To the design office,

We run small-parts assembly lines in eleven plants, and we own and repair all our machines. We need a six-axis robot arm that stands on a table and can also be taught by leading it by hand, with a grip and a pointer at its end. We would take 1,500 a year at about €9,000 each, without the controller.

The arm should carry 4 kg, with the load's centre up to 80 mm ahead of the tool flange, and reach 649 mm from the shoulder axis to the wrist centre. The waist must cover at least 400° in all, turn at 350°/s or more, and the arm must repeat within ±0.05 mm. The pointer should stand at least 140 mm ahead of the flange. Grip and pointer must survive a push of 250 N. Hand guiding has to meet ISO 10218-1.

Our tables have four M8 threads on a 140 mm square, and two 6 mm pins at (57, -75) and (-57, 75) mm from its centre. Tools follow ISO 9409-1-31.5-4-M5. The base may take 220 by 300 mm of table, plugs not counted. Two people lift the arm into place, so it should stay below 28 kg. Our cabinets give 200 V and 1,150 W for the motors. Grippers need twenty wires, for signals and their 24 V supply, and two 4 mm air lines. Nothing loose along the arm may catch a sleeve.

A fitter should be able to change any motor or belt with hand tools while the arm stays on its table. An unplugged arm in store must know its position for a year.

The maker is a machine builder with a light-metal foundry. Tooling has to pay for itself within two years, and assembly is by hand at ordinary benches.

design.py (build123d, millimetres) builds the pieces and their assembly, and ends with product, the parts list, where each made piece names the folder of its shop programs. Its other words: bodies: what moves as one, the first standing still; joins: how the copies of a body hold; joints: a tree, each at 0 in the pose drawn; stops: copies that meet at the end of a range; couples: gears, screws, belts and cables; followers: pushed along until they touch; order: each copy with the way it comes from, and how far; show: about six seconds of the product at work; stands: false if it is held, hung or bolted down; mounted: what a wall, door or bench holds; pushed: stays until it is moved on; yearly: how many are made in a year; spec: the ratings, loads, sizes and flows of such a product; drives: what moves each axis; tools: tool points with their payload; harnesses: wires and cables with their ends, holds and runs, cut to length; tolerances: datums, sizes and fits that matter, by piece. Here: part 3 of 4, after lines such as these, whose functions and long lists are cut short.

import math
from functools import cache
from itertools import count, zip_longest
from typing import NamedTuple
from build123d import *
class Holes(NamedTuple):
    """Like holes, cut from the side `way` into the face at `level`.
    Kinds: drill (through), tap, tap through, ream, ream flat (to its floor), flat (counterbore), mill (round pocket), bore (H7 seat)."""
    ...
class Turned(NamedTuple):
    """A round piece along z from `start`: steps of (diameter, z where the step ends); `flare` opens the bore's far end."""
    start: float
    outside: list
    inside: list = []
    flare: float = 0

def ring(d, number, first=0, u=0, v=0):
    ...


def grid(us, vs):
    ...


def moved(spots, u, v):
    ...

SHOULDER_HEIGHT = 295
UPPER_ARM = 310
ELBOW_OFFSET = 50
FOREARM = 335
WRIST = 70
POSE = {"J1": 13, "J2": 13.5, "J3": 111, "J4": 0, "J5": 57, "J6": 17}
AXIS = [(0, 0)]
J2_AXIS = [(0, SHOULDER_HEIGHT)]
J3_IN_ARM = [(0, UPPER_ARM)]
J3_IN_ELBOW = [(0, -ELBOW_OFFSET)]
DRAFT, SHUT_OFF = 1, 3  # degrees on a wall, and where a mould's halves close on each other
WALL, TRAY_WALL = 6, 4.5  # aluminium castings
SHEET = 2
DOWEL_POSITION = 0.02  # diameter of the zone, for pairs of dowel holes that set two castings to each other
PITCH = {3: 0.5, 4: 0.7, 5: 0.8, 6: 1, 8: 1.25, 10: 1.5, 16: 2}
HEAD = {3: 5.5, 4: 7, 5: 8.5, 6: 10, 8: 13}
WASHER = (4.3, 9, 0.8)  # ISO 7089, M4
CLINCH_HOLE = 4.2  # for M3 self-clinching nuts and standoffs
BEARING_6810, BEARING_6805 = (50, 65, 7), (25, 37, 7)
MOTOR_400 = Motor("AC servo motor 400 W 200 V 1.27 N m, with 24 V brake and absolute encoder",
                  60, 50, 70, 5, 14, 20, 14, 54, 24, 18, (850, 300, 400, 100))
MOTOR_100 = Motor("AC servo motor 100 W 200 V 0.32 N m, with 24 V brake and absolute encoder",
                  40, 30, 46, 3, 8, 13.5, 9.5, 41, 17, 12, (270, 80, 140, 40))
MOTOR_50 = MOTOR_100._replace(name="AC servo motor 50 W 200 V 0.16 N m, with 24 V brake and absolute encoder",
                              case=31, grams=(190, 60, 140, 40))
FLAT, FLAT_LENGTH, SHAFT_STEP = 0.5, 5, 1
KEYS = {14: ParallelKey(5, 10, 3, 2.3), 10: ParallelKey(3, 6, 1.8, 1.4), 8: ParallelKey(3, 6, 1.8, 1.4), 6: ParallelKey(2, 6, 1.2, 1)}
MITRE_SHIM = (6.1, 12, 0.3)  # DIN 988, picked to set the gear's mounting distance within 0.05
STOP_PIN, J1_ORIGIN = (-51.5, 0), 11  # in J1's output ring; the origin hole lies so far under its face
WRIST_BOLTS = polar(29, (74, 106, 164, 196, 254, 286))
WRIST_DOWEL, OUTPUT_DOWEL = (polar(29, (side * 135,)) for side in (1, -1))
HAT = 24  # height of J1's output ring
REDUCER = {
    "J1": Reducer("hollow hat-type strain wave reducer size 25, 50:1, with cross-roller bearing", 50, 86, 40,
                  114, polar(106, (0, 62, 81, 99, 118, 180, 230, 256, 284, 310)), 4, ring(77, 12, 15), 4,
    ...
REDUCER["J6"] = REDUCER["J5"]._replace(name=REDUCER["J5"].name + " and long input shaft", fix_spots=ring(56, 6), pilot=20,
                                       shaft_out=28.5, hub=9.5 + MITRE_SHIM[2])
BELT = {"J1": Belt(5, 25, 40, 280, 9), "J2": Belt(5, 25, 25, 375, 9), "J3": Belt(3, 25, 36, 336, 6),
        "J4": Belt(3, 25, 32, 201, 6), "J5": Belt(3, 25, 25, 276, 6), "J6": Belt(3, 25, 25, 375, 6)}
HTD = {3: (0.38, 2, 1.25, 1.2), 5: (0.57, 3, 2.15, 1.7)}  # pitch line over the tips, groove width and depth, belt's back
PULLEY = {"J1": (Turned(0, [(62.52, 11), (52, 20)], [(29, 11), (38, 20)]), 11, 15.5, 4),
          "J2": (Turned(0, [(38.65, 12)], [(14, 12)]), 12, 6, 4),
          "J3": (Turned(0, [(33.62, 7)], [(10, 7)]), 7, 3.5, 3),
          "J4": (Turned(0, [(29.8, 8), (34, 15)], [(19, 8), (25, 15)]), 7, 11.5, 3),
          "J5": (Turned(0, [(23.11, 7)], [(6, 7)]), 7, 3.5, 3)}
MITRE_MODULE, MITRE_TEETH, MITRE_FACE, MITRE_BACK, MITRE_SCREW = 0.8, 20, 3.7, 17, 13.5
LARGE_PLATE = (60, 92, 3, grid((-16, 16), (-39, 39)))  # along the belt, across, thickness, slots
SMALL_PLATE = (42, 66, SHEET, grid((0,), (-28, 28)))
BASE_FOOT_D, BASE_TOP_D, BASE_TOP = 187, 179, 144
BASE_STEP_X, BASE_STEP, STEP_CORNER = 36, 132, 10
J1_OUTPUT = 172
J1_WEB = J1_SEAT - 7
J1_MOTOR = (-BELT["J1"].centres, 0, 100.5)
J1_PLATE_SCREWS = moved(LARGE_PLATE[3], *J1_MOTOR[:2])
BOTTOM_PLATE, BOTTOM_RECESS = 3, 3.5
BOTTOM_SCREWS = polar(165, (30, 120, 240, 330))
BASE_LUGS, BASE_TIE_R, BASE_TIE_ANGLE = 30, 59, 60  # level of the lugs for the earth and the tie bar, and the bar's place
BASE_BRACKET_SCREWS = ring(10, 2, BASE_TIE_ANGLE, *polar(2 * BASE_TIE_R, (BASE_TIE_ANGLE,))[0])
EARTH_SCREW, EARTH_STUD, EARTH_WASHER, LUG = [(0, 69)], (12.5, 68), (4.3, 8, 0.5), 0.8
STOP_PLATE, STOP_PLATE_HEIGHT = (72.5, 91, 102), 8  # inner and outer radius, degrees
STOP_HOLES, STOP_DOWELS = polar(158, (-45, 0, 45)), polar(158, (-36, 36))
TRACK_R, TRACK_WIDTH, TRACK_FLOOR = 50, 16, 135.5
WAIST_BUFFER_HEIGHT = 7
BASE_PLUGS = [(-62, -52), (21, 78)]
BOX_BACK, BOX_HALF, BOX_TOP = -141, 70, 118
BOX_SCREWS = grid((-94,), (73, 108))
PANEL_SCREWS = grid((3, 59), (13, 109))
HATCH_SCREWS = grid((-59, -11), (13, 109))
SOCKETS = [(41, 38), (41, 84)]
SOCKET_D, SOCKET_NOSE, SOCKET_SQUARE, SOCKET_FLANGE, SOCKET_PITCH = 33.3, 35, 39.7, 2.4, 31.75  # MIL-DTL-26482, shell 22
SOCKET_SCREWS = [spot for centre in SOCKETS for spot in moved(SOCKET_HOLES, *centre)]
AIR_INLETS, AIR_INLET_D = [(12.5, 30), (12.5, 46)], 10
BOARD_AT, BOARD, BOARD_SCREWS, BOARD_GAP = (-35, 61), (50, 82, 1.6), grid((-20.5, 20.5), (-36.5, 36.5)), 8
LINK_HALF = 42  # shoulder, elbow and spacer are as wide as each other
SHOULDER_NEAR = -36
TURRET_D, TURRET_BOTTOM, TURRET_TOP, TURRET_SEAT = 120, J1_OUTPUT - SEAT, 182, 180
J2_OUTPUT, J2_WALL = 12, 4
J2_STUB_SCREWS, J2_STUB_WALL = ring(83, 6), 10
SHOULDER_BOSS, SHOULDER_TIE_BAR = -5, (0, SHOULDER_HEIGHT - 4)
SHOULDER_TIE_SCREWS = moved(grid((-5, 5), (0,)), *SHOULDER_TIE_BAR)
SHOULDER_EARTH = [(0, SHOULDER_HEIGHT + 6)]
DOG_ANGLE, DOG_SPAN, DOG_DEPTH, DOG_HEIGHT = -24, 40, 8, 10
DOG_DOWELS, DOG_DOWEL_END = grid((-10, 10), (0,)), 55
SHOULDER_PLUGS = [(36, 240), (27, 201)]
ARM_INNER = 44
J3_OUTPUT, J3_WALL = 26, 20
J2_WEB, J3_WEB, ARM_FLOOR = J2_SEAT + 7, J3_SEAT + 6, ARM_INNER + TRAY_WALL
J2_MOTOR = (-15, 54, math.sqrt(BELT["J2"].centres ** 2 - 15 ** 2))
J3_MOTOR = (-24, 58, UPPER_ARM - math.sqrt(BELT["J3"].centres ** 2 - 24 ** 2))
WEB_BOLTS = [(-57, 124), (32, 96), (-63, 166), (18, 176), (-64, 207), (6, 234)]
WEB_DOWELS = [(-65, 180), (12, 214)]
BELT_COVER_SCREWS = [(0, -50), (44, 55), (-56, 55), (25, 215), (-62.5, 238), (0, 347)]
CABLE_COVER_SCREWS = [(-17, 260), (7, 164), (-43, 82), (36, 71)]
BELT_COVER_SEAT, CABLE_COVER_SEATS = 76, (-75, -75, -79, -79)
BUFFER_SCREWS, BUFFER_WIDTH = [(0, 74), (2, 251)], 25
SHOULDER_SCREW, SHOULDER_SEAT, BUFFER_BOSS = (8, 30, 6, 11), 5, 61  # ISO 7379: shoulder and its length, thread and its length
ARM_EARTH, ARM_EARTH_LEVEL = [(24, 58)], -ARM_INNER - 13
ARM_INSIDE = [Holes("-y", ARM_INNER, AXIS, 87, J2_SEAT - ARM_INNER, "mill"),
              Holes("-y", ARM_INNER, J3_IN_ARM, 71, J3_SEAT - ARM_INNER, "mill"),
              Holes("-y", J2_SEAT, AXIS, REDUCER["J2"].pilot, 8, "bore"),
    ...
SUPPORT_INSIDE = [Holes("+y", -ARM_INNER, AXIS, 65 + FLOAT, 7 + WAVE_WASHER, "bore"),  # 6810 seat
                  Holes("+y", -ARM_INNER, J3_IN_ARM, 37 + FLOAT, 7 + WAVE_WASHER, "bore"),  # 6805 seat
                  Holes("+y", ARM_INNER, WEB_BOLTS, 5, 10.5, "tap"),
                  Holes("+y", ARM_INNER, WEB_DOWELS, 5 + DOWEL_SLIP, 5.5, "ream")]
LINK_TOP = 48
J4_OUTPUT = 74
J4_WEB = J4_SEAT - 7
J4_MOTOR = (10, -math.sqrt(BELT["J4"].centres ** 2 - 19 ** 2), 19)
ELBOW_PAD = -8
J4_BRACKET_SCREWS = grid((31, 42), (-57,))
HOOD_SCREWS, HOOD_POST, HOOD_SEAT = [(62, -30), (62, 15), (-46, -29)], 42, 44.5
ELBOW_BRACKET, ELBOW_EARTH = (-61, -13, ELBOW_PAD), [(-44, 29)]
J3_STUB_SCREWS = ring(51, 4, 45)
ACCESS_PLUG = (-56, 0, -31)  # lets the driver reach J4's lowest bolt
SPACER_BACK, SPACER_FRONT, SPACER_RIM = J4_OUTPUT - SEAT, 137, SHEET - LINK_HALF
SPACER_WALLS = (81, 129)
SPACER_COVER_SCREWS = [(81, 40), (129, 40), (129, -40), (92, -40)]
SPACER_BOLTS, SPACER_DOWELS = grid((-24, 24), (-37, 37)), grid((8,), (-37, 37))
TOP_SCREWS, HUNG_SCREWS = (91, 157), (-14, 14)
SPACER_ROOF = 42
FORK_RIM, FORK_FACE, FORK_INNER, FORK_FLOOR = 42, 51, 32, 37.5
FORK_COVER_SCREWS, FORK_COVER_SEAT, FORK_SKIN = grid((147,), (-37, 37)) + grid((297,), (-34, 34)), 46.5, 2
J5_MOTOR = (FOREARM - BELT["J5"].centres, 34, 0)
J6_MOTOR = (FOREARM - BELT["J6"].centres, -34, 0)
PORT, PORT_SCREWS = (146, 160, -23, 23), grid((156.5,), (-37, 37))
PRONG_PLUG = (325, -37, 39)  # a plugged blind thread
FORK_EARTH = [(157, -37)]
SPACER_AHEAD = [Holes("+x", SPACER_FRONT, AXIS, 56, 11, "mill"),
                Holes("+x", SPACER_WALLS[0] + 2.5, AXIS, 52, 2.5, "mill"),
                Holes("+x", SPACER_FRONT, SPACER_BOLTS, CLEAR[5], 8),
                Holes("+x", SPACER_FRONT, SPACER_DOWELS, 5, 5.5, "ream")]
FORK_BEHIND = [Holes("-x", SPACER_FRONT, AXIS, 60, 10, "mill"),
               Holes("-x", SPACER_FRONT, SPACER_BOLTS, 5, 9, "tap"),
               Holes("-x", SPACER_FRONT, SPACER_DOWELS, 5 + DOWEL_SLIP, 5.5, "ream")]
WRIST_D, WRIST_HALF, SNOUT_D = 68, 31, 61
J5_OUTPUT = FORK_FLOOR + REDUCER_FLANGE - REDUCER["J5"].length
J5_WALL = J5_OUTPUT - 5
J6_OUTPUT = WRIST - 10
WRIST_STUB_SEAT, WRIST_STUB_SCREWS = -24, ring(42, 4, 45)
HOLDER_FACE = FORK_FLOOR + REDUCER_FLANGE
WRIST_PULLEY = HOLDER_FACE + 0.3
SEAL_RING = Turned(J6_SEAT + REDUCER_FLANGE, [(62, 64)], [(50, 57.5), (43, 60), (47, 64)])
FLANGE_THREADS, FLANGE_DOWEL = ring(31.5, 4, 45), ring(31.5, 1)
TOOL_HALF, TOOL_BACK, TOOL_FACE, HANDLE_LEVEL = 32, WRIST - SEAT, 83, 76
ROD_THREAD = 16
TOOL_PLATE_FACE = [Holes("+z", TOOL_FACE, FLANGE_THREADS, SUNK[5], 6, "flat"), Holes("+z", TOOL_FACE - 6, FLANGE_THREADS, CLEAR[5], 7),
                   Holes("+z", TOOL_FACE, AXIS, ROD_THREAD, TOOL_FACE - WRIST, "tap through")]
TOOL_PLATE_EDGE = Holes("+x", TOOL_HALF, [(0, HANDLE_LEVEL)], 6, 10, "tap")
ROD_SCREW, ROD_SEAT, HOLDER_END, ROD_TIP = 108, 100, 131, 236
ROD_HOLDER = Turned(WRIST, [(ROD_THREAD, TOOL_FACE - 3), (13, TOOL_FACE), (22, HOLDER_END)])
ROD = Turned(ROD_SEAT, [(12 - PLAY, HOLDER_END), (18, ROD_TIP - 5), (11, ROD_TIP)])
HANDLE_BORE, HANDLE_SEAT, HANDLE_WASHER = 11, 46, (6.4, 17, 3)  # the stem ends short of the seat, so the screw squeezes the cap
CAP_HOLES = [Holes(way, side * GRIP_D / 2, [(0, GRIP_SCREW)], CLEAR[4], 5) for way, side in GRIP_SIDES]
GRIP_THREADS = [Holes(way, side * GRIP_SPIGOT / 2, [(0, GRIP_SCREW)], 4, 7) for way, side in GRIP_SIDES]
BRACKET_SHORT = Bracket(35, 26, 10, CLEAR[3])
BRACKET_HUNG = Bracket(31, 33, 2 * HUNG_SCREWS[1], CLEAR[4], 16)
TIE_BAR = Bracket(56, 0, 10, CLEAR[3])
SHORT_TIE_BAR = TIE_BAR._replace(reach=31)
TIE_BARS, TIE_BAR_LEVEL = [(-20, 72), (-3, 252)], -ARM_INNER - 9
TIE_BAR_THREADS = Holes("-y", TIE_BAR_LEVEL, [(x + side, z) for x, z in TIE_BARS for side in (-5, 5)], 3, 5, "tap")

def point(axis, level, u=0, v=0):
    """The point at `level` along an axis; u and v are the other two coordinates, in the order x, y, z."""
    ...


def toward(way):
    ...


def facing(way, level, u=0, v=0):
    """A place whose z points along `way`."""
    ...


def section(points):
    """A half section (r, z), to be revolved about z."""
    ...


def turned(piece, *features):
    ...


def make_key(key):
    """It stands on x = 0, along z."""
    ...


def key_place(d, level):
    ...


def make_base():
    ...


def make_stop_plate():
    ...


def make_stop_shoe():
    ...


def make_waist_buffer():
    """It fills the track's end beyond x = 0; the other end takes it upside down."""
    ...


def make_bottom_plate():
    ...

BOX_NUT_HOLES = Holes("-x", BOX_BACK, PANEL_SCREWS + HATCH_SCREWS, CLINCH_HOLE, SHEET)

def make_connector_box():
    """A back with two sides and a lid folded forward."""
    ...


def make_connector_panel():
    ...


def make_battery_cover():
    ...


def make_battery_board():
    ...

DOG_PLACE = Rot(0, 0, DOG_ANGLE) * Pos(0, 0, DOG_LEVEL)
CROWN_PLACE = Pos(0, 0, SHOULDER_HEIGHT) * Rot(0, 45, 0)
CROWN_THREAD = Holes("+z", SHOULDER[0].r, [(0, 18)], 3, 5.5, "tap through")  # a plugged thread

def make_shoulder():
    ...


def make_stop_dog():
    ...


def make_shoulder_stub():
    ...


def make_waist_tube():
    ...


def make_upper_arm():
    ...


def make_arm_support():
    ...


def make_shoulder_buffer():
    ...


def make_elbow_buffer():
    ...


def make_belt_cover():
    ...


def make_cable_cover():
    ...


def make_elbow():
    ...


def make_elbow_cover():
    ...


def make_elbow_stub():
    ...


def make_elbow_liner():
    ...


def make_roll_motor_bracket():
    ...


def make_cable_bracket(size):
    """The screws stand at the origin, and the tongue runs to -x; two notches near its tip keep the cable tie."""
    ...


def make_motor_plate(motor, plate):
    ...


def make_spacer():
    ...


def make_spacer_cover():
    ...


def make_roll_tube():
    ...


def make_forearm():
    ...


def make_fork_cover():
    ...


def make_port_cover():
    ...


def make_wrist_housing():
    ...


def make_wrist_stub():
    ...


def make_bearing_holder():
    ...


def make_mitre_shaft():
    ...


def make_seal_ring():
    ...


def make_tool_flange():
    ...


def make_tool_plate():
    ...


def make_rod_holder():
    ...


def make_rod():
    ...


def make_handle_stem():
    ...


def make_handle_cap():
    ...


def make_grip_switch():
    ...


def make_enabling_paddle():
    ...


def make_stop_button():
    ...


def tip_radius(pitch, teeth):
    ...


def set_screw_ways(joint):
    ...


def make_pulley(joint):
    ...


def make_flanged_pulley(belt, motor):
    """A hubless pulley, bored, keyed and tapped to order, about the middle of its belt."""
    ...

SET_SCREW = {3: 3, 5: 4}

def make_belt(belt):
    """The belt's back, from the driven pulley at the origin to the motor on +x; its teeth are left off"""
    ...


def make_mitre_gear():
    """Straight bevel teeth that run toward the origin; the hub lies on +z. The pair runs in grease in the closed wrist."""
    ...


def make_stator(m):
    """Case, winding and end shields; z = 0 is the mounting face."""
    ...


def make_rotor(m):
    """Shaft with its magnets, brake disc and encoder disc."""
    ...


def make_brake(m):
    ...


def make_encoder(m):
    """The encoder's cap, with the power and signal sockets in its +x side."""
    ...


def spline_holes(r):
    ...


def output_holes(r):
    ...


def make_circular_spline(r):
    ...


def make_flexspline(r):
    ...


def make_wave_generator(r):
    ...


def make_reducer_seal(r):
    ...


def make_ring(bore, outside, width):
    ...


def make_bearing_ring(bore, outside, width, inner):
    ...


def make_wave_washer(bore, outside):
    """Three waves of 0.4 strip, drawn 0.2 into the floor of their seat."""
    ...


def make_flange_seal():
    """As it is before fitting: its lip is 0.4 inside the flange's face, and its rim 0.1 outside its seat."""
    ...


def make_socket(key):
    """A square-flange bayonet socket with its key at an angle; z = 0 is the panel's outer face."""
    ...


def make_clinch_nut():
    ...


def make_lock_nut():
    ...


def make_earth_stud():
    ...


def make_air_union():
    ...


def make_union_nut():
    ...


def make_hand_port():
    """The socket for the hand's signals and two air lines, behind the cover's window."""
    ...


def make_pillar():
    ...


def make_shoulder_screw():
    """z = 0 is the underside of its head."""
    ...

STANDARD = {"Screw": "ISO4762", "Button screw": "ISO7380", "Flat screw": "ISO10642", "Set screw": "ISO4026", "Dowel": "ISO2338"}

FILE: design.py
KEY = {3: 2.5, 4: 3, 5: 4, 6: 5, 8: 6}


@cache
def make_fastener(name):
    kind, _, size = name.rpartition(" ")
    d, length = (int(n) for n in size.lstrip("M").split("x"))
    r = d / 2
    if kind == "Dowel":
        return turned(Turned(0, [(d, length)]))
    if kind == "Screw":
        head, key = [(0, d), (HEAD[d] / 2 - 0.1 * d, d), (HEAD[d] / 2, 0.9 * d), (HEAD[d] / 2, 0), (r, 0)], KEY[d]
    elif kind == "Button screw":
        head, key = [(0, 0.55 * d), (0.4 * d, 0.55 * d), (0.72 * d, 0.35 * d), (0.95 * d, 0.08 * d), (0.95 * d, 0), (r, 0)], 0.63 * d
    elif kind == "Flat screw":
        head, key = [(0, 0), (1.12 * d, 0), (r, -0.62 * d)], 0.63 * d
    else:
        head, key = [(0, 0), (r, 0)], r
    with BuildPart() as part:
        revolve(section([*head, (r, 0.12 * d - length), (0.38 * d, -length), (0, -length)]), Axis.Z)
        with BuildSketch(Plane.XY.offset(head[0][1])):
            RegularPolygon(key / 2, 6, major_radius=False)
        extrude(amount=-0.45 * d, mode=Mode.SUBTRACT)
    return part.part


# ================================================================ Places
GROUND = Location()
TURRET = Rot(0, 0, POSE["J1"])
ARM = TURRET * Pos(0, 0, SHOULDER_HEIGHT) * Rot(0, POSE["J2"], 0)
ELBOW = ARM * Pos(0, 0, UPPER_ARM) * Rot(0, POSE["J3"] - 90, 0) * Pos(0, 0, ELBOW_OFFSET)
FORE = ELBOW * Rot(POSE["J4"], 0, 0)
HAND = FORE * Pos(FOREARM, 0, 0) * Rot(0, POSE["J5"], 0)
TOOL = HAND * facing("+x", 0) * Rot(0, 0, POSE["J6"])
LINKS = {"base": GROUND, "shoulder": TURRET, "upper arm": ARM, "elbow": ELBOW, "forearm": FORE, "wrist": HAND, "flange": TOOL}
JOINTS = list(POSE)


def spun(degrees):
    return Rot(0, 0, degrees)


def lifted(z):
    return Pos(0, 0, z)


def spot_of(place, *at):
    return [round(c, 3) for c in (place * Pos(*at)).position]


def way_of(place, way):
    step = toward(way) if isinstance(way, str) else Vector(*way)
    return [round(c, 6) for c in (place * Pos(step)).position - place.position]


NEAR_WRIST = HAND * facing("-y", 0)
MITRE_AT = [NEAR_WRIST, HAND * facing("+x", 0) * spun(180 / MITRE_TEETH)]
REDUCER_AT = {"J1": facing("-z", J1_OUTPUT), "J2": ARM * facing("+y", J2_OUTPUT), "J3": ARM * facing("+y", J3_OUTPUT, 0, UPPER_ARM),
              "J4": ELBOW * facing("-x", J4_OUTPUT), "J5": FORE * facing("+y", J5_OUTPUT, FOREARM), "J6": HAND * facing("-x", J6_OUTPUT)}
OUTPUT_AT = {"J1": TURRET * facing("-z", J1_OUTPUT), "J2": TURRET * facing("+y", J2_OUTPUT, 0, SHOULDER_HEIGHT),
             "J3": ELBOW * facing("+y", J3_OUTPUT, 0, -ELBOW_OFFSET), "J4": FORE * facing("-x", J4_OUTPUT),
             "J5": HAND * facing("+y", J5_OUTPUT), "J6": TOOL * facing("-z", J6_OUTPUT)}
INPUT_AT = REDUCER_AT | {"J1": REDUCER_AT["J1"] * spun(-90), "J4": REDUCER_AT["J4"] * spun(-90),
                         "J6": MITRE_AT[1] * facing("-z", J6_OUTPUT) * spun(-90)}
MOTOR = {"J1": MOTOR_400, "J2": MOTOR_400, "J3": MOTOR_100, "J4": MOTOR_100, "J5": MOTOR_100, "J6": MOTOR_50}
MOTOR_LINK = {"J1": "base", "J2": "upper arm", "J3": "upper arm", "J4": "elbow", "J5": "forearm", "J6": "forearm"}
REDUCER_LINK = MOTOR_LINK | {"J6": "wrist"}
PLATE_AT = {"J1": Pos(*J1_MOTOR), "J2": ARM * Pos(*J2_MOTOR) * facing("+y", 0) * spun(90),
            "J3": ARM * Pos(*J3_MOTOR) * facing("+y", 0) * spun(90), "J4": ELBOW * facing("+x", *J4_MOTOR),
            "J5": FORE * Pos(*J5_MOTOR) * facing("+y", 0), "J6": FORE * Pos(*J6_MOTOR) * facing("-y", 0)}
MOTOR_AT = {j: PLATE_AT[j] * spun(turn) for j, turn in zip(JOINTS, (180, 90, 90, 0, 90, 180))}
DRIVER_AT = {j: MOTOR_AT[j] * lifted(MOTOR[j].belt_at) for j in JOINTS}
DRIVEN_AT = {"J1": lifted(J1_MOTOR[2] + MOTOR_400.belt_at - PULLEY["J1"][1] / 2),
             "J2": ARM * facing("+y", J2_MOTOR[1] + MOTOR_400.belt_at - PULLEY["J2"][1] / 2),
             "J3": ARM * facing("+y", J3_MOTOR[1] + MOTOR_100.belt_at - PULLEY["J3"][1] / 2, 0, UPPER_ARM),
             "J4": ELBOW * facing("+x", J4_MOTOR[0] + MOTOR_100.belt_at - PULLEY["J4"][1] / 2),
             "J5": FORE * facing("+y", WRIST_PULLEY, FOREARM), "J6": NEAR_WRIST * lifted(WRIST_PULLEY)}
J2_STUB_AT = TURRET * facing("-y", SHOULDER_NEAR, 0, SHOULDER_HEIGHT)
J3_STUB_AT = ELBOW * facing("-y", 5 - LINK_HALF, 0, -ELBOW_OFFSET)
J2_BEARING_AT = ARM * facing("-y", -ARM_INNER)
BEARINGS_6805_AT = [ARM * facing("-y", -ARM_INNER, 0, UPPER_ARM), NEAR_WRIST * lifted(WRIST_HALF)]
BEARINGS_696_AT = [NEAR_WRIST * lifted(MITRE_BACK), NEAR_WRIST * lifted(32)]
HOLDER_AT = FORE * facing("-y", 0, FOREARM)
BACK_AT = facing("+x", BOX_BACK - SHEET)
BOARD_PLACE = BACK_AT * Pos(*BOARD_AT, BOARD_GAP)
HANDLE_AT = TOOL * facing("+x", 0, 0, HANDLE_LEVEL)
HUNG_AT = FORE * Pos(TOP_SCREWS[0], 0, SPACER_ROOF) * Rot(-DRAFT, 0, 0) * facing("-z", 0) * spun(180)
KEYS_AT = {5: [DRIVER_AT["J1"] * key_place(14, 0), DRIVER_AT["J2"] * key_place(14, 0), DRIVEN_AT["J2"] * key_place(14, PULLEY["J2"][2])],
           3: [*(DRIVER_AT[j] * key_place(8, 0) for j in JOINTS[2:]), DRIVEN_AT["J3"] * key_place(10, PULLEY["J3"][2])],
           2: [DRIVEN_AT[j] * key_place(6, PULLEY["J5"][2]) for j in JOINTS[4:]]}
WAIST_BUFFERS_AT = [lifted(TRACK_FLOOR + WAIST_BUFFER_HEIGHT / 2) * Rot(turn, 0, 0) for turn in (0, 180)]
CLINCH_NUTS_AT = [BACK_AT * Pos(*spot, level) for level, spots in ((2 * SHEET, BOX_NUT_HOLES.spots), (SHEET, SOCKET_SCREWS)) for spot in spots]
EARTH_AT = {"Base-1": facing("-z", BASE_LUGS, *EARTH_SCREW[0]) * spun(180),  # the wire leaves along x
            "Connector panel-1": BACK_AT * Pos(*EARTH_STUD, SHEET) * spun(90),
            "Shoulder-1": TURRET * facing("-y", SHOULDER_BOSS, *SHOULDER_EARTH[0]),
            "Arm support-1": ARM * facing("-y", ARM_EARTH_LEVEL, *ARM_EARTH[0]) * spun(110),
            "Elbow-1": ELBOW * facing("+z", ELBOW_PAD, *ELBOW_EARTH[0]),
            "Forearm-1": FORE * facing("+y", FORK_RIM, *FORK_EARTH[0]) * spun(-90)}
EARTHED = {"base": "Base-1", "shoulder": "Shoulder-1", "upper arm": "Arm support-1", "elbow": "Elbow-1", "forearm": "Forearm-1"}
LOCK_NUTS_AT = [EARTH_AT["Connector panel-1"] * lifted(LUG + EARTH_WASHER[2]),
                *[FORE * facing("-z", SPACER_ROOF - SHEET - (y + 2) * math.tan(math.radians(DRAFT)), TOP_SCREWS[0], y) for y in HUNG_SCREWS]]
TIE_BARS_AT = [ARM * facing("-y", TIE_BAR_LEVEL, *spot) * spun(turn) for spot, turn in zip(TIE_BARS, (-90, 90))]
SHORT_TIE_BARS_AT = [spun(BASE_TIE_ANGLE) * facing("-z", BASE_LUGS, BASE_TIE_R) * spun(-90),
                     TURRET * facing("-y", SHOULDER_BOSS, *SHOULDER_TIE_BAR) * spun(90)]
# A washer bridges each slot of the motor plates
WASHERS_AT = {"top": [FORE * Pos(*spot, LINK_TOP - 1) for spot in grid(TOP_SCREWS, HUNG_SCREWS)],
              "J1": [facing("-z", J1_MOTOR[2], *spot) for spot in J1_PLATE_SCREWS],
              "J2": [PLATE_AT["J2"] * Pos(*spot, LARGE_PLATE[2]) for spot in LARGE_PLATE[3]],
              "J4": [ELBOW * Pos(*spot, ELBOW_PAD + SHEET) for spot in J4_BRACKET_SCREWS],
              **{j: [PLATE_AT[j] * Pos(*spot, SHEET) for spot in SMALL_PLATE[3]] for j in ("J3", "J5", "J6")}}


def belt_place(joint):
    """The middle of a belt at its driven pulley, with x toward the motor."""
    driver = Plane(DRIVER_AT[joint])
    centre = DRIVEN_AT[joint].position.project_to_plane(driver)
    return Plane(centre, x_dir=driver.origin - centre, z_dir=driver.z_dir).location


class Fixing(NamedTuple):
    fastener: str
    body: str
    places: list


def fixing(fastener, body, way, level, spots, frame=None):
    """Fasteners whose heads bear at `level` and look along `way`."""
    frame = LINKS[body] if frame is None else frame
    return Fixing(fastener, body, [frame * facing(way, level, *spot) for spot in spots])


def plate_screws(fastener, joint):
    return Fixing(fastener, MOTOR_LINK[joint], [place * lifted(WASHER[2]) for place in WASHERS_AT[joint]])


def set_screws(key, size, body, frame, shaft, level, ways=("+y",)):
    length = 2 * size - 2
    return {f"{key} {way}": fixing(f"Set screw M{size}x{length}", body, way, shaft / 2 - FLAT + length, [(0, level)], frame) for way in ways}


# Cap screws are class 12.9. Every screw and set screw but those of the covers and earths goes in with thread locker
FIXINGS = {
    "stop holes": fixing("Screw M5x12", "base", "+z", BASE_STEP + STOP_PLATE_HEIGHT - 4, STOP_HOLES),
    "stop dowels": fixing("Dowel 4x12", "base", "+z", BASE_STEP - 5, STOP_DOWELS),
    "stop pin": fixing("Dowel 6x16", "shoulder", "+z", J1_OUTPUT - HAT - 4.5, [STOP_PIN]),
    "base plugs": fixing("Set screw M5x5", "base", "+z", BASE_TOP, BASE_PLUGS),
    "base bracket": fixing("Button screw M3x8", "base", "-z", BASE_LUGS - SHEET, BASE_BRACKET_SCREWS),
    **{f"{body} earth": fixing("Screw M4x8", body, "+z", LUG + EARTH_WASHER[2], AXIS, EARTH_AT[copy]) for body, copy in EARTHED.items()},
    "bottom plate": fixing("Flat screw M3x8", "base", "-z", BOTTOM_RECESS - BOTTOM_PLATE, BOTTOM_SCREWS),
    "box near": fixing("Button screw M4x8", "base", "-y", -BOX_HALF, BOX_SCREWS),
    "box far": fixing("Button screw M4x8", "base", "+y", BOX_HALF, BOX_SCREWS),
    "panel": fixing("Button screw M3x6", "base", "-x", BOX_BACK - SHEET, PANEL_SCREWS),
    "hatch": fixing("Button screw M3x6", "base", "-x", BOX_BACK - SHEET, HATCH_SCREWS),
    "sockets": fixing("Button screw M3x6", "base", "-x", BOX_BACK - SHEET - SOCKET_FLANGE, SOCKET_SCREWS),
    "board": fixing("Button screw M3x6", "base", "+z", BOARD[2], BOARD_SCREWS, BOARD_PLACE),
    "J1 spline": fixing("Screw M4x16", "base", "-z", J1_WEB, REDUCER["J1"].fix_spots),
    "J1 plate": plate_screws("Screw M4x12", "J1"),
    "J1 output": fixing("Screw M4x14", "shoulder", "+z", TURRET_SEAT, REDUCER["J1"].out_spots),
    "dog": fixing("Screw M4x10", "shoulder", "+x", TURRET_D / 2 + DOG_DEPTH - 4, AXIS, TURRET * DOG_PLACE),
    "dog dowels": fixing("Dowel 4x8", "shoulder", "+x", DOG_DOWEL_END, DOG_DOWELS, TURRET * DOG_PLACE),
    "shoulder bracket": fixing("Button screw M3x8", "shoulder", "-y", SHOULDER_BOSS - SHEET, SHOULDER_TIE_SCREWS),
    "shoulder plugs": fixing("Set screw M5x5", "shoulder", "-y", SHOULDER_NEAR, SHOULDER_PLUGS),
    "crown plug": fixing("Button screw M3x4", "shoulder", "+z", CROWN_THREAD.level - 0.26, CROWN_THREAD.spots, TURRET * CROWN_PLACE),
    "J2 output": fixing("Screw M8x20", "shoulder", "-y", J2_WALL, moved(REDUCER["J2"].out_spots, *J2_AXIS[0])),
    "J2 stub": fixing("Screw M3x8", "shoulder", "+z", 3, J2_STUB_SCREWS, J2_STUB_AT),
    "J2 spline": fixing("Screw M4x16", "upper arm", "+y", J2_WEB, REDUCER["J2"].fix_spots),
    "J3 spline": fixing("Screw M3x12", "upper arm", "+y", J3_WEB, moved(REDUCER["J3"].fix_spots, *J3_IN_ARM[0])),
    "web dowels": fixing("Dowel 5x10", "upper arm", "-y", ARM_INNER + 5, WEB_DOWELS),
    "web": fixing("Screw M5x14", "upper arm", "+y", ARM_FLOOR, WEB_BOLTS),
    "J2 plate": plate_screws("Screw M4x12", "J2"),
    "J3 plate": plate_screws("Screw M4x10", "J3"),
    "tie bars": fixing("Button screw M3x6", "upper arm", "-y", TIE_BAR_LEVEL - SHEET, TIE_BAR_THREADS.spots),
    "belt cover": fixing("Screw M3x16", "upper arm", "+y", BELT_COVER_SEAT, BELT_COVER_SCREWS),
    "cable cover top": fixing("Screw M3x12", "upper arm", "-y", CABLE_COVER_SEATS[0], CABLE_COVER_SCREWS[:2]),
    "cable cover": fixing("Screw M3x16", "upper arm", "-y", CABLE_COVER_SEATS[2], CABLE_COVER_SCREWS[2:]),
    "J3 output": fixing("Screw M5x14", "elbow", "-y", J3_WALL, moved(REDUCER["J3"].out_spots, *J3_IN_ELBOW[0])),
    "J3 stub": fixing("Screw M3x8", "elbow", "+z", 2, J3_STUB_SCREWS, J3_STUB_AT),
    "J4 spline": fixing("Screw M4x16", "elbow", "-x", J4_WEB, REDUCER["J4"].fix_spots),
    "access plug": fixing("Set screw M10x8", "elbow", "-x", ACCESS_PLUG[0], [ACCESS_PLUG[1:]]),
    "J4 plate": plate_screws("Screw M4x10", "J4"),
    "elbow bracket": fixing("Screw M3x8", "elbow", "+z", ELBOW_PAD + SHEET, moved(grid((0,), (-5, 5)), *ELBOW_BRACKET[:2])),
    "hood": fixing("Screw M3x8", "elbow", "+z", HOOD_SEAT, HOOD_SCREWS),
    "J4 output": fixing("Screw M4x14", "forearm", "+x", SPACER_WALLS[0], REDUCER["J4"].out_spots),
    "spacer dowels": fixing("Dowel 5x10", "forearm", "+x", SPACER_FRONT - 5, SPACER_DOWELS),
    "spacer": fixing("Screw M5x16", "forearm", "-x", SPACER_WALLS[1], SPACER_BOLTS),
    "spacer bracket": fixing("Button screw M4x14", "forearm", "+z", LINK_TOP - 1 + WASHER[2], grid(TOP_SCREWS[:1], HUNG_SCREWS)),
    "hose points": fixing("Button screw M4x8", "forearm", "+z", LINK_TOP - 1 + WASHER[2], grid(TOP_SCREWS[1:], HUNG_SCREWS)),
    "spacer cover": fixing("Button screw M3x8", "forearm", "-y", -LINK_HALF, SPACER_COVER_SCREWS),
    "prong plug": fixing("Set screw M4x5", "forearm", "+z", PRONG_PLUG[2] + 0.8, [PRONG_PLUG[:2]]),
    "J5 spline": fixing("Button screw M3x8", "forearm", "+z", REDUCER["J5"].length, REDUCER["J5"].fix_spots, REDUCER_AT["J5"]),
    "holder": fixing("Button screw M3x8", "forearm", "+z", HOLDER_FACE, REDUCER["J5"].fix_spots, HOLDER_AT),
    "J5 plate": plate_screws("Screw M4x10", "J5"),
    "J6 plate": plate_screws("Screw M4x10", "J6"),
    "port": fixing("Button screw M3x6", "forearm", "-y", -FORK_RIM - 2, PORT_SCREWS),
    "fork cover": fixing("Screw M3x10", "forearm", "+y", FORK_COVER_SEAT, FORK_COVER_SCREWS),
    "port cover": fixing("Screw M3x10", "forearm", "-y", -FORK_COVER_SEAT, FORK_COVER_SCREWS),
    "J5 output": fixing("Screw M3x10", "wrist", "-y", J5_WALL, WRIST_BOLTS),
    "J5 dowel": fixing("Dowel 3x8", "wrist", "+y", J5_OUTPUT - 4, WRIST_DOWEL),
    "wrist stub": fixing("Screw M3x8", "wrist", "-y", WRIST_STUB_SEAT - 3, WRIST_STUB_SCREWS),
    "J6 spline": fixing("Screw M3x35", "wrist", "+x", SEAL_RING.outside[0][1], REDUCER["J6"].fix_spots),
    "J6 output": fixing("Screw M3x12", "flange", "+z", WRIST - 4, WRIST_BOLTS),
    "tool dowel": fixing("Dowel 5x10", "flange", "+z", WRIST - 5, FLANGE_DOWEL),
    "tool": fixing("Screw M5x14", "flange", "+z", TOOL_FACE - 6, FLANGE_THREADS),
    "rod": fixing("Screw M5x8", "flange", "-x", -ROD.outside[0][0] / 2 - 8, [(0, ROD_SCREW)]),
    "handle": fixing("Screw M6x25", "flange", "+z", HANDLE_SEAT + HANDLE_WASHER[2], AXIS, HANDLE_AT),
    **{f"grip {h.way}": fixing("Button screw M4x10", "flange", h.way, h.level, h.spots, HANDLE_AT) for h in CAP_HOLES},
    **set_screws("mitre in", 3, "J6 shaft", MITRE_AT[0], 6, MITRE_SCREW, ("+x", "+y")),
    **set_screws("mitre out", 3, "J6 input", MITRE_AT[1], 6, MITRE_SCREW, ("+x", "+y")),
    **set_screws("J6 driven", 3, "J6 shaft", DRIVEN_AT["J6"], 6, PULLEY["J5"][2]),
    **{f"{j} motor": fixing("Screw M5x10", MOTOR_LINK[j], "+z", LARGE_PLATE[2], ring(MOTOR_400.circle, 4, 45), MOTOR_AT[j]) for j in JOINTS[:2]},
    **{f"{j} motor": fixing("Screw M3x8", MOTOR_LINK[j], "+z", SHEET, ring(MOTOR_100.circle, 4, 45), MOTOR_AT[j]) for j in JOINTS[2:]},
}
for j, (_, _, level, size) in PULLEY.items():
    FIXINGS |= set_screws(f"{j} driven", size, f"{j} input", DRIVEN_AT[j], REDUCER[j].shaft, level, set_screw_ways(j))
for j in JOINTS:
    FIXINGS |= set_screws(f"{j} driver", SET_SCREW[BELT[j].pitch], f"{j} rotor", DRIVER_AT[j], MOTOR[j].shaft, 0)


def fasteners(name):
    return [place * make_fastener(name) for f in FIXINGS.values() if f.fastener == name for place in f.places]


def copies(piece, places):
    return [place * piece for place in places]


def motors(motor):
    return [MOTOR_AT[j] for j in JOINTS if MOTOR[j] is motor]


if __name__ == "__main__":
    assembly = Compound(children=[
        GROUND * make_base(),  # Base-1
        lifted(BASE_STEP) * make_stop_plate(),  # Stop plate-1
        lifted(TRACK_FLOOR) * make_stop_shoe(),  # Stop shoe-1
        *copies(make_waist_buffer(), WAIST_BUFFERS_AT),  # Waist buffer
        lifted(BOTTOM_RECESS - BOTTOM_PLATE) * make_bottom_plate(),  # Bottom plate-1
        GROUND * make_connector_box(),  # Connector box-1
        BACK_AT * make_connector_panel(),  # Connector panel-1
        BACK_AT * make_battery_cover(),  # Battery cover-1
        BOARD_PLACE * make_battery_board(),  # Battery board-1
        *copies(make_ring(3, CLINCH_HOLE, BOARD_GAP), [BACK_AT * Pos(*spot) for spot in moved(BOARD_SCREWS, *BOARD_AT)]),  # Standoff
        *copies(make_clinch_nut(), CLINCH_NUTS_AT),  # Clinch nut
        BACK_AT * Pos(*EARTH_STUD) * make_earth_stud(),  # Earth stud-1
        facing("-x", BOX_BACK - SHEET, *SOCKETS[0]) * make_socket(90),  # Power socket-1
        facing("-x", BOX_BACK - SHEET, *SOCKETS[1]) * make_socket(60),  # Signal socket-1
        *copies(make_air_union(), [facing("-x", BOX_BACK - SHEET, *spot) for spot in AIR_INLETS]),  # Air union
        *copies(make_union_nut(), [facing("+x", BOX_BACK, *spot) for spot in AIR_INLETS]),  # Union nut
        TURRET * make_shoulder(),  # Shoulder-1
        TURRET * DOG_PLACE * make_stop_dog(),  # Stop dog-1
        TURRET * lifted(J1_OUTPUT) * make_waist_tube(),  # Waist tube-1
        J2_STUB_AT * make_shoulder_stub(),  # Shoulder stub-1
        ARM * make_upper_arm(),  # Upper arm-1
        ARM * make_arm_support(),  # Arm support-1
        ARM * make_belt_cover(),  # Belt cover-1
        ARM * make_cable_cover(),  # Cable cover-1
        ARM * make_shoulder_buffer(),  # Shoulder buffer-1
        ARM * make_elbow_buffer(),  # Elbow buffer-1
        *copies(make_shoulder_screw(), [ARM * facing("-y", ARM_INNER - BUFFER_WIDTH, *spot) for spot in BUFFER_SCREWS]),  # Shoulder screw
        ELBOW * make_elbow(),  # Elbow-1
        ELBOW * make_elbow_cover(),  # Elbow cover-1
        J3_STUB_AT * make_elbow_stub(),  # Elbow stub-1
        J3_STUB_AT * make_elbow_liner(),  # Elbow liner-1
        ELBOW * Pos(*HOOD_SCREWS[2], ELBOW_PAD) * make_pillar(),  # Pillar-1
        ELBOW * Pos(*J4_MOTOR[:2], ELBOW_PAD) * make_roll_motor_bracket(),  # Roll motor bracket-1
        FORE * make_spacer(),  # Forearm spacer-1
        FORE * facing("-y", SPACER_RIM) * make_spacer_cover(),  # Spacer cover-1
        FORE * facing("+x", J4_OUTPUT) * make_roll_tube(),  # Roll tube-1
        FORE * make_forearm(),  # Forearm-1
        FORE * Rot(180, 0, 0) * make_fork_cover(),  # Fork cover-1
        FORE * make_port_cover(),  # Port cover-1
        FORE * make_hand_port(),  # Hand port-1
        HOLDER_AT * make_bearing_holder(),  # Bearing holder-1
        HAND * make_wrist_housing(),  # Wrist housing-1
        NEAR_WRIST * make_wrist_stub(),  # Wrist stub-1
        NEAR_WRIST * make_mitre_shaft(),  # Mitre shaft-1
        *copies(make_mitre_gear(), MITRE_AT),  # Mitre gear
        MITRE_AT[1] * lifted(MITRE_BACK) * make_ring(*MITRE_SHIM),  # Mitre shim-1
        HAND * facing("+x", 0) * make_seal_ring(),  # Seal ring-1
        HAND * facing("+x", J6_OUTPUT) * make_flange_seal(),  # Flange seal-1
        TOOL * make_tool_flange(),  # Tool flange-1
        TOOL * make_tool_plate(),  # Tool plate-1
        TOOL * make_rod_holder(),  # Rod holder-1
        TOOL * make_rod(),  # Rod-1
        HANDLE_AT * make_handle_stem(),  # Handle stem-1
        HANDLE_AT * make_handle_cap(),  # Handle cap-1
        HANDLE_AT * make_grip_switch(),  # Grip switch-1
        HANDLE_AT * make_enabling_paddle(),  # Enabling paddle-1
        HANDLE_AT * make_stop_button(),  # Stop button-1
        *copies(make_ring(*WASHER), [place for places in WASHERS_AT.values() for place in places]),  # Washer M4
        HANDLE_AT * lifted(HANDLE_SEAT) * make_ring(*HANDLE_WASHER),  # Washer M6-1
        *copies(make_ring(*EARTH_WASHER), [place * lifted(LUG) for place in EARTH_AT.values()]),  # Earth lock washer
        *copies(make_lock_nut(), LOCK_NUTS_AT),  # Lock nut
        *copies(make_cable_bracket(SHORT_TIE_BAR), SHORT_TIE_BARS_AT),  # Short tie bar
        ELBOW * Pos(*ELBOW_BRACKET) * facing("-z", SHEET) * spun(180) * make_cable_bracket(BRACKET_SHORT),  # Short bracket-1
        *copies(make_cable_bracket(TIE_BAR), TIE_BARS_AT),  # Tie bar
        HUNG_AT * make_cable_bracket(BRACKET_HUNG),  # Hung bracket-1
        *copies(make_motor_plate(MOTOR_400, LARGE_PLATE), [PLATE_AT[j] for j in ("J1", "J2")]),  # Large motor plate
        *copies(make_motor_plate(MOTOR_100, SMALL_PLATE), [PLATE_AT[j] for j in ("J3", "J5", "J6")]),  # Small motor plate
        *copies(make_stator(MOTOR_400), motors(MOTOR_400)),  # Stator 400 W

        *copies(make_rotor(MOTOR_400), motors(MOTOR_400)),  # Rotor 400 W
        *copies(make_brake(MOTOR_400), motors(MOTOR_400)),  # Brake 400 W
        *copies(make_encoder(MOTOR_400), motors(MOTOR_400)),  # Encoder 400 W
        *copies(make_stator(MOTOR_100), motors(MOTOR_100)),  # Stator 100 W
        *copies(make_rotor(MOTOR_100), motors(MOTOR_100)),  # Rotor 100 W
        *copies(make_brake(MOTOR_100), motors(MOTOR_100)),  # Brake 100 W
        *copies(make_encoder(MOTOR_100), motors(MOTOR_100)),  # Encoder 100 W
        *copies(make_stator(MOTOR_50), motors(MOTOR_50)),  # Stator 50 W
        *copies(make_rotor(MOTOR_50), motors(MOTOR_50)),  # Rotor 50 W
        *copies(make_brake(MOTOR_50), motors(MOTOR_50)),  # Brake 50 W
        *copies(make_encoder(MOTOR_50), motors(MOTOR_50)),  # Encoder 50 W
        REDUCER_AT["J1"] * make_circular_spline(REDUCER["J1"]),  # J1 circular spline-1
        OUTPUT_AT["J1"] * make_flexspline(REDUCER["J1"]),  # J1 flexspline-1
        INPUT_AT["J1"] * make_wave_generator(REDUCER["J1"]),  # J1 wave generator-1
        REDUCER_AT["J1"] * make_reducer_seal(REDUCER["J1"]),  # J1 oil seal-1
        REDUCER_AT["J2"] * make_circular_spline(REDUCER["J2"]),  # J2 circular spline-1
        OUTPUT_AT["J2"] * make_flexspline(REDUCER["J2"]),  # J2 flexspline-1
        INPUT_AT["J2"] * make_wave_generator(REDUCER["J2"]),  # J2 wave generator-1
        REDUCER_AT["J2"] * make_reducer_seal(REDUCER["J2"]),  # J2 oil seal-1
        REDUCER_AT["J3"] * make_circular_spline(REDUCER["J3"]),  # J3 circular spline-1
        OUTPUT_AT["J3"] * make_flexspline(REDUCER["J3"]),  # J3 flexspline-1
        INPUT_AT["J3"] * make_wave_generator(REDUCER["J3"]),  # J3 wave generator-1
        REDUCER_AT["J3"] * make_reducer_seal(REDUCER["J3"]),  # J3 oil seal-1
        REDUCER_AT["J4"] * make_circular_spline(REDUCER["J4"]),  # J4 circular spline-1
        OUTPUT_AT["J4"] * make_flexspline(REDUCER["J4"]),  # J4 flexspline-1
        INPUT_AT["J4"] * make_wave_generator(REDUCER["J4"]),  # J4 wave generator-1
        REDUCER_AT["J4"] * make_reducer_seal(REDUCER["J4"]),  # J4 oil seal-1
        REDUCER_AT["J5"] * make_circular_spline(REDUCER["J5"]),  # J5 circular spline-1
        OUTPUT_AT["J5"] * make_flexspline(REDUCER["J5"]),  # J5 flexspline-1
        INPUT_AT["J5"] * make_wave_generator(REDUCER["J5"]),  # J5 wave generator-1
        REDUCER_AT["J5"] * make_reducer_seal(REDUCER["J5"]),  # J5 oil seal-1
        REDUCER_AT["J6"] * make_circular_spline(REDUCER["J6"]),  # J6 circular spline-1
        OUTPUT_AT["J6"] * make_flexspline(REDUCER["J6"]),  # J6 flexspline-1
        INPUT_AT["J6"] * make_wave_generator(REDUCER["J6"]),  # J6 wave generator-1
        REDUCER_AT["J6"] * make_reducer_seal(REDUCER["J6"]),  # J6 oil seal-1
        *copies(make_flanged_pulley(BELT["J1"], MOTOR_400), [DRIVER_AT["J1"], DRIVER_AT["J2"]]),  # Pulley 5M
        *copies(make_flanged_pulley(BELT["J3"], MOTOR_100), [DRIVER_AT[j] for j in JOINTS[2:]]),  # Pulley 3M
        DRIVEN_AT["J1"] * make_pulley("J1"),  # Waist pulley-1
        DRIVEN_AT["J2"] * make_pulley("J2"),  # Shoulder pulley-1
        DRIVEN_AT["J3"] * make_pulley("J3"),  # Elbow pulley-1
        DRIVEN_AT["J4"] * make_pulley("J4"),  # Roll pulley-1
        *copies(make_pulley("J5"), [DRIVEN_AT["J5"], DRIVEN_AT["J6"]]),  # Wrist pulley
        *copies(make_key(KEYS[14]), KEYS_AT[5]),  # Key 5x5
        *copies(make_key(KEYS[8]), KEYS_AT[3]),  # Key 3x3
        *copies(make_key(KEYS[6]), KEYS_AT[2]),  # Key 2x2
        belt_place("J1") * make_belt(BELT["J1"]),  # J1 belt-1
        belt_place("J2") * make_belt(BELT["J2"]),  # J2 belt-1
        belt_place("J3") * make_belt(BELT["J3"]),  # J3 belt-1
        belt_place("J4") * make_belt(BELT["J4"]),  # J4 belt-1
        belt_place("J5") * make_belt(BELT["J5"]),  # J5 belt-1
        belt_place("J6") * make_belt(BELT["J6"]),  # J6 belt-1
        J2_BEARING_AT * make_bearing_ring(*BEARING_6810, inner=True),  # Inner ring 6810-1
        J2_BEARING_AT * make_bearing_ring(*BEARING_6810, inner=False),  # Outer ring 6810-1
        *copies(make_bearing_ring(*BEARING_6805, inner=True), BEARINGS_6805_AT),  # Inner ring 6805
        *copies(make_bearing_ring(*BEARING_6805, inner=False), BEARINGS_6805_AT),  # Outer ring 6805
        J2_BEARING_AT * lifted(BEARING_6810[2]) * make_wave_washer(58.5, 64.5),  # Wave washer 65-1
        *copies(make_wave_washer(32, 36.6), [place * lifted(BEARING_6805[2]) for place in BEARINGS_6805_AT]),  # Wave washer 37
        *copies(make_ring(6, 8.9, 5), BEARINGS_696_AT),  # Inner ring 696
        *copies(make_ring(9.4, 15, 5), BEARINGS_696_AT),  # Outer ring 696
        *fasteners("Button screw M3x4"),  # Button screw M3x4
        *fasteners("Button screw M3x6"),  # Button screw M3x6
        *fasteners("Button screw M3x8"),  # Button screw M3x8
        *fasteners("Button screw M4x8"),  # Button screw M4x8
        *fasteners("Button screw M4x10"),  # Button screw M4x10
        *fasteners("Button screw M4x14"),  # Button screw M4x14
        *fasteners("Dowel 3x8"),  # Dowel 3x8
        *fasteners("Dowel 4x8"),  # Dowel 4x8
        *fasteners("Dowel 4x12"),  # Dowel 4x12
        *fasteners("Dowel 5x10"),  # Dowel 5x10
        *fasteners("Dowel 6x16"),  # Dowel 6x16
        *fasteners("Flat screw M3x8"),  # Flat screw M3x8
        *fasteners("Screw M3x8"),  # Screw M3x8
        *fasteners("Screw M3x10"),  # Screw M3x10
        *fasteners("Screw M3x12"),  # Screw M3x12
        *fasteners("Screw M3x16"),  # Screw M3x16
        *fasteners("Screw M3x35"),  # Screw M3x35
        *fasteners("Screw M4x8"),  # Screw M4x8
        *fasteners("Screw M4x10"),  # Screw M4x10
        *fasteners("Screw M4x12"),  # Screw M4x12
        *fasteners("Screw M4x14"),  # Screw M4x14
        *fasteners("Screw M4x16"),  # Screw M4x16
        *fasteners("Screw M5x8"),  # Screw M5x8
        *fasteners("Screw M5x10"),  # Screw M5x10
        *fasteners("Screw M5x12"),  # Screw M5x12
        *fasteners("Screw M5x14"),  # Screw M5x14
        *fasteners("Screw M5x16"),  # Screw M5x16
        *fasteners("Screw M6x25"),  # Screw M6x25
        *fasteners("Screw M8x20"),  # Screw M8x20
        *fasteners("Set screw M3x4"),  # Set screw M3x4
        *fasteners("Set screw M4x5"),  # Set screw M4x5
        *fasteners("Set screw M4x6"),  # Set screw M4x6
        *fasteners("Set screw M5x5"),  # Set screw M5x5
        *fasteners("Set screw M10x8"),  # Set screw M10x8
    ])


# ================================================================ Product
def fixed(key):
    """The copies of one group of fasteners."""
    name, keys = FIXINGS[key].fastener, list(FIXINGS)
    before = sum(len(FIXINGS[k].places) for k in keys[:keys.index(key)] if FIXINGS[k].fastener == name)
    return [f"{name}-{before + k + 1}" for k in range(len(FIXINGS[key].places))]


def washers(key):
    """The copies of one group of M4 washers."""
    groups = [group for group, places in WASHERS_AT.items() for _ in places]
    return [f"Washer M4-{k}" for k, group in enumerate(groups, 1) if group == key]


SERVO = dict(zip(JOINTS, ("400 W-1", "400 W-2", "100 W-1", "100 W-2", "100 W-3", "50 W-1")))
DRIVER = dict(zip(JOINTS, ("Pulley 5M-1", "Pulley 5M-2", "Pulley 3M-1", "Pulley 3M-2", "Pulley 3M-3", "Pulley 3M-4")))
DRIVEN = dict(zip(JOINTS, ("Waist pulley-1", "Shoulder pulley-1", "Elbow pulley-1", "Roll pulley-1", "Wrist pulley-1", "Wrist pulley-2")))
DRIVER_KEY = dict(zip(JOINTS, ("Key 5x5-1", "Key 5x5-2", "Key 3x3-1", "Key 3x3-2", "Key 3x3-3", "Key 3x3-4")))
DRIVEN_KEY = {"J2": "Key 5x5-3", "J3": "Key 3x3-5", "J5": "Key 2x2-1"}
PLATE = dict(zip(JOINTS, ("Large motor plate-1", "Large motor plate-2", "Small motor plate-1", "Roll motor bracket-1",
                          "Small motor plate-2", "Small motor plate-3")))
BOX_NUTS, PANEL_NUTS = ([f"Clinch nut-{first + k}" for k in range(8)] for first in (1, 9))
TOP_WASHERS = washers("top")
MOTOR_PARTS = ("Stator", "Rotor", "Brake", "Encoder")
REDUCER_PARTS = ("circular spline", "flexspline", "wave generator", "oil seal")
GRIP_SWITCH = "three-position enabling grip switch with latching emergency stop button, two channels each, 24 V 1 A, with lead"
WHITE, WHITE_PLASTIC = "#e9e8e6 paint", "#e9e8e6 plastic"
# At the joint: rated and peak torque (the lower of motor x ratio x 0.75 and the reducer's rating), degrees a second
RATINGS = {"J1": (51, 127, 420), "J2": (87, 204, 336), "J3": (34, 82, 250), "J4": (15, 34, 540), "J5": (7, 23, 623), "J6": (5.7, 17, 720)}


def threads(holes, male=False):
    inward = toward(holes.way) * -holes.depth
    return [{"male": male, "d": holes.d, "pitch": PITCH[holes.d], "from": list(mouth), "to": list(mouth + inward)}
            for mouth in (point(holes.way, holes.level, *spot) for spot in holes.spots)]


def made(material, finish, *names):
    return {name: {"folder": name.lower().replace(" ", "_"), "material": material, "finish": finish} for name in names}


def bought(name, grams, finish="steel", material="steel", tapped=()):
    listed = [thread for holes in tapped for thread in threads(holes)]
    return {"bought": name, "grams": grams, "finish": finish, "material": material, **({"threads": listed} if listed else {})}


def pieces():
    table = {
        **made("aluminium A356", WHITE, "Base", "Shoulder", "Upper arm", "Arm support", "Elbow", "Forearm spacer", "Forearm", "Wrist housing"),
        **made("ABS", WHITE_PLASTIC, "Belt cover", "Cable cover", "Elbow cover", "Fork cover", "Port cover"),
        **made("steel DC01", WHITE, "Connector box", "Connector panel", "Battery cover", "Spacer cover"),
        **made("aluminium 5052-H32", "aluminium", "Bottom plate"),
        **made("steel DC01", "zinc steel", "Short tie bar", "Short bracket", "Hung bracket", "Large motor plate",
               "Small motor plate", "Roll motor bracket", "Tie bar"),
        **made("mild steel S235", "zinc steel", "Stop dog", "Stop shoe"),
        **made("mild steel S235", WHITE, "Stop plate"),
        **made("rubber NBR", "black rubber", "Waist buffer", "Shoulder buffer", "Elbow buffer"),
        **made("steel C45", "blackened steel", "Wrist stub", "Bearing holder", "Mitre shaft"),
        **made("steel C45", "nickel", "Shoulder stub", "Elbow stub", "Tool flange", "Seal ring", "Handle stem"),
        **made("stainless steel 303", "stainless steel", "Rod holder"),
        **made("aluminium 6061-T6", "aluminium", "Tool plate", "Waist pulley", "Shoulder pulley", "Elbow pulley", "Roll pulley", "Wrist pulley"),
        **made("acetal (POM)", "white plastic", "Waist tube", "Roll tube", "Elbow liner"),
        **made("aluminium 7075-T6", "black paint", "Rod"),
        **made("aluminium 6061-T6", "#d9a00c paint", "Handle cap"),
        **made("FR4", "green", "Battery board"),
        "Standoff": {"bought": f"STANDOFF M3x{BOARD_GAP}"},
        "Clinch nut": {"bought": "CLINCH M3"},
        "Earth stud": {"bought": "STUD M4x10"},
        "Lock nut": {"bought": "ISO10511 M4"},
        "Washer M6": bought("thick washer DIN 7349 6.4 x 17 x 3", 4.6),
        "Washer M4": {"bought": "ISO7089 M4", "finish": "nickel"},
        "Mitre shim": bought("shim ring DIN 988 6 x 12 x 0.3", 0.2),
        **{f"Wave washer {d}": bought(f"wave spring washer for a {d} bearing seat, free height 2.5", grams, material="spring steel")
           | {"flexible": True} for d, grams in ((65, 2), (37, 1))},
        **{f"Key {w}x{w}": bought(f"parallel key DIN 6885 A {w} x {w} x {length}", round(w * w * length / 140, 1))
           for w, length, _, _ in KEYS.values()},
        "Shoulder screw": bought("shoulder screw ISO 7379 8 x 30, M6", 19),
        "Grip switch": bought(GRIP_SWITCH, 110, "black plastic", "aluminium", GRIP_THREADS),
        "Enabling paddle": bought(GRIP_SWITCH, 5, "dark grey plastic", "PA6"),
        "Stop button": bought(GRIP_SWITCH, 6, "#c0281e plastic", "PA6"),
        "Earth lock washer": bought("serrated lock washer DIN 6798 A 4.3", 0.1),
        **{f"{use} socket": bought(f"square-flange bayonet socket MIL-DTL-26482 22-55, keyed {key}, potted solder contacts 600 V 7.5 A",
                                   45, "nickel", "aluminium") for use, key in (("Power", "N"), ("Signal", "W"))},
        "Air union": bought("push-in bulkhead union for 4 mm hose", 8, "nickel", "brass"),
        "Union nut": bought("push-in bulkhead union for 4 mm hose", 1, "nickel", "brass"),
        "Hand port": bought("hybrid panel socket, 20 contacts 2 A and two 4 mm push-in air ports", 12, "#15172b plastic", "PBT"),
        "Pillar": bought("hexagon pillar M3 x 50, male and female", 10, "nickel", "brass", [Holes("+z", HOOD_POST - ELBOW_PAD, AXIS, 3, 8)]),
        "Mitre gear": bought("hardened mitre gear, module 0.8, 20 teeth, 6 bore", 10,
                             tapped=[Holes(way, 6.8, [(0, MITRE_SCREW)], 3, 3.8) for way in ("+x", "+y")]),
        "Flange seal": bought("oil seal 40 x 47 x 4", 3, "black rubber", "rubber NBR"),
        "Inner ring 6810": bought("sealed ball bearing 6810 C3, 50 x 65 x 7", 20),
        "Outer ring 6810": bought("sealed ball bearing 6810 C3, 50 x 65 x 7", 32),
        "Inner ring 6805": bought("sealed ball bearing 6805 C3, 25 x 37 x 7", 8),
        "Outer ring 6805": bought("sealed ball bearing 6805 C3, 25 x 37 x 7", 14),
        "Inner ring 696": bought("sealed ball bearing 696 C3, 6 x 15 x 5", 1.3),
        "Outer ring 696": bought("sealed ball bearing 696 C3, 6 x 15 x 5", 2.6),
    }
    table["Pillar"]["threads"] += threads(Holes("+z", 0, AXIS, 3, 6), male=True)
    table["Rod holder"]["threads"] = threads(Holes("-z", ROD_HOLDER.start, AXIS, ROD_THREAD, 10), male=True)
    table["Shoulder screw"]["threads"] = threads(Holes("+z", -SHOULDER_SCREW[1], AXIS, *SHOULDER_SCREW[2:]), male=True)
    table["Tool plate"]["threads"] = threads(TOOL_PLATE_FACE[-1]) + threads(TOOL_PLATE_EDGE)
    for belt, motor, grams in ((BELT["J1"], MOTOR_400, 32), (BELT["J3"], MOTOR_100, 8)):
        root = tip_radius(belt.pitch, belt.small) - HTD[belt.pitch][2]
        name = f"flanged timing pulley HTD {belt.pitch}M, {belt.small} teeth, {motor.shaft} bore with keyway"
        tapped = [Holes("+y", root, AXIS, SET_SCREW[belt.pitch], root - motor.shaft / 2)]
        table[f"Pulley {belt.pitch}M"] = bought(name, grams, "aluminium", "aluminium", tapped)
    for watts, m in (("400 W", MOTOR_400), ("100 W", MOTOR_100), ("50 W", MOTOR_50)):
        tapped = ([Holes("+z", 0, ring(m.circle, 4, 45), m.screw, 8)], [], [], [])
        for part, grams, finish, holes in zip(MOTOR_PARTS, m.grams, ("black paint", "steel", "dark grey paint", "black paint"), tapped):
            table[f"{part} {watts}"] = bought(m.name, grams, finish, tapped=holes)
    for j, r in REDUCER.items():
        tapped = ([] if r.flange else [spline_holes(r)], [output_holes(r)], [])
        for part, grams, holes in zip(REDUCER_PARTS, r.grams, tapped):
            table[f"{j} {part}"] = bought(r.name, grams, tapped=holes)
        table[f"{j} oil seal"] = bought(r.name, r.grams[3], "black rubber", "rubber NBR")
        b = BELT[j]
        table[f"{j} belt"] = bought(f"timing belt HTD {b.length}-{b.pitch}M-{b.width}", round(b.length * b.pitch * b.width / 1300),
                                    "black rubber", "rubber CR")
    for f in FIXINGS.values():
        kind, _, size = f.fastener.rpartition(" ")
        table[f.fastener] = {"bought": f"{STANDARD[kind]} {size}", "material": "steel", "finish": "steel" if kind == "Dowel" else "nickel"}
    table[FIXINGS["stop pin"].fastener] = bought("hardened dowel pin ISO 8734 A 6 x 16", 3.5)
    return table


def dowelled(holes, face_spot):
    """Both holes are reamed in the set-up that mills the joint's face, and are measured from that face and the first of them."""
    axes = [list(point(holes.way, holes.level, *spot) - toward(holes.way) * holes.depth / 2) for spot in holes.spots]
    return {"general": "ISO 2768-mK", "datums": [list(point(holes.way, holes.level, *face_spot)), axes[0]],
            "features": [{"at": at, "d": holes.d, "size": "H7", "position": DOWEL_POSITION} for at in axes]}


def tolerances():
    table = {}
    for piece, cuts, spots in (("Upper arm", ARM_INSIDE, WEB_DOWELS), ("Arm support", SUPPORT_INSIDE, WEB_DOWELS),
                               ("Forearm spacer", SPACER_AHEAD, SPACER_DOWELS), ("Forearm", FORK_BEHIND, SPACER_DOWELS)):
        table[piece] = dowelled(next(holes for holes in cuts if holes.spots is spots), moved(spots, WALL, 0)[0])
    return table


def bodies():
    table = {
        "base": ["Base-1"],
        "stop shoe": ["Stop shoe-1"],
        "shoulder": ["Shoulder-1", "Stop dog-1", "Waist tube-1", "Shoulder stub-1", "Short tie bar-2", "J1 flexspline-1", "J1 oil seal-1",
                     "J2 flexspline-1", "Inner ring 6810-1", "Earth lock washer-3"],
        "upper arm": ["Upper arm-1", "Arm support-1", "Belt cover-1", "Cable cover-1", "Tie bar-1", "Tie bar-2",
                      "Outer ring 6810-1", "Outer ring 6805-1", "Wave washer 65-1", "Wave washer 37-1", "Earth lock washer-4",
                      "Shoulder buffer-1", "Elbow buffer-1", "Shoulder screw-1", "Shoulder screw-2"],
        "elbow": ["Elbow-1", "Elbow cover-1", "Elbow stub-1", "Elbow liner-1", "Pillar-1", "Short bracket-1", "J3 flexspline-1",
                  "Inner ring 6805-1", "Earth lock washer-5"],
        "forearm": ["Forearm spacer-1", "Spacer cover-1", "Roll tube-1", "Hung bracket-1", "Forearm-1", "Fork cover-1", "Port cover-1",
                    "Hand port-1", "Bearing holder-1", "J4 flexspline-1", "Outer ring 6805-2", "Wave washer 37-2", "Lock nut-2", "Lock nut-3",
                    "Earth lock washer-6", *TOP_WASHERS],
        "wrist": ["Wrist housing-1", "Wrist stub-1", "Seal ring-1", "Flange seal-1", "J5 flexspline-1", "Inner ring 6805-2",
                  "Outer ring 696-1", "Outer ring 696-2"],
        "flange": ["Tool flange-1", "J6 flexspline-1", "Tool plate-1", "Rod holder-1", "Rod-1", "Handle stem-1", "Handle cap-1",
                   "Grip switch-1", "Washer M6-1"],
        "paddle": ["Enabling paddle-1"],
        "stop button": ["Stop button-1"],
        "J6 shaft": ["Mitre shaft-1", "Mitre gear-1", DRIVEN["J6"], "Key 2x2-2", "Inner ring 696-1", "Inner ring 696-2"],
    }
    for j in JOINTS:
        table[MOTOR_LINK[j]] += [f"Stator {SERVO[j]}", f"Brake {SERVO[j]}", f"Encoder {SERVO[j]}", PLATE[j], f"{j} belt-1", *washers(j)]
        table[REDUCER_LINK[j]] += [f"{j} circular spline-1"] + [f"{j} oil seal-1"] * (j != "J1")
        table[f"{j} rotor"] = [f"Rotor {SERVO[j]}", DRIVER[j], DRIVER_KEY[j]]
        table[f"{j} input"] = [f"{j} wave generator-1", "Mitre gear-2" if j == "J6" else DRIVEN[j]]
    table["J6 input"].append("Mitre shim-1")
    for j, key in DRIVEN_KEY.items():
        table[f"{j} input"].append(key)
    for key, f in FIXINGS.items():
        table[f.body] += fixed(key)
    return table


def hinge(name, on, moves, place, way="+z", **more):
    return {"name": name, "type": "hinge", "on": on, "moves": moves, "at": spot_of(place, 0, 0, 0), "axis": way_of(place, way), **more}
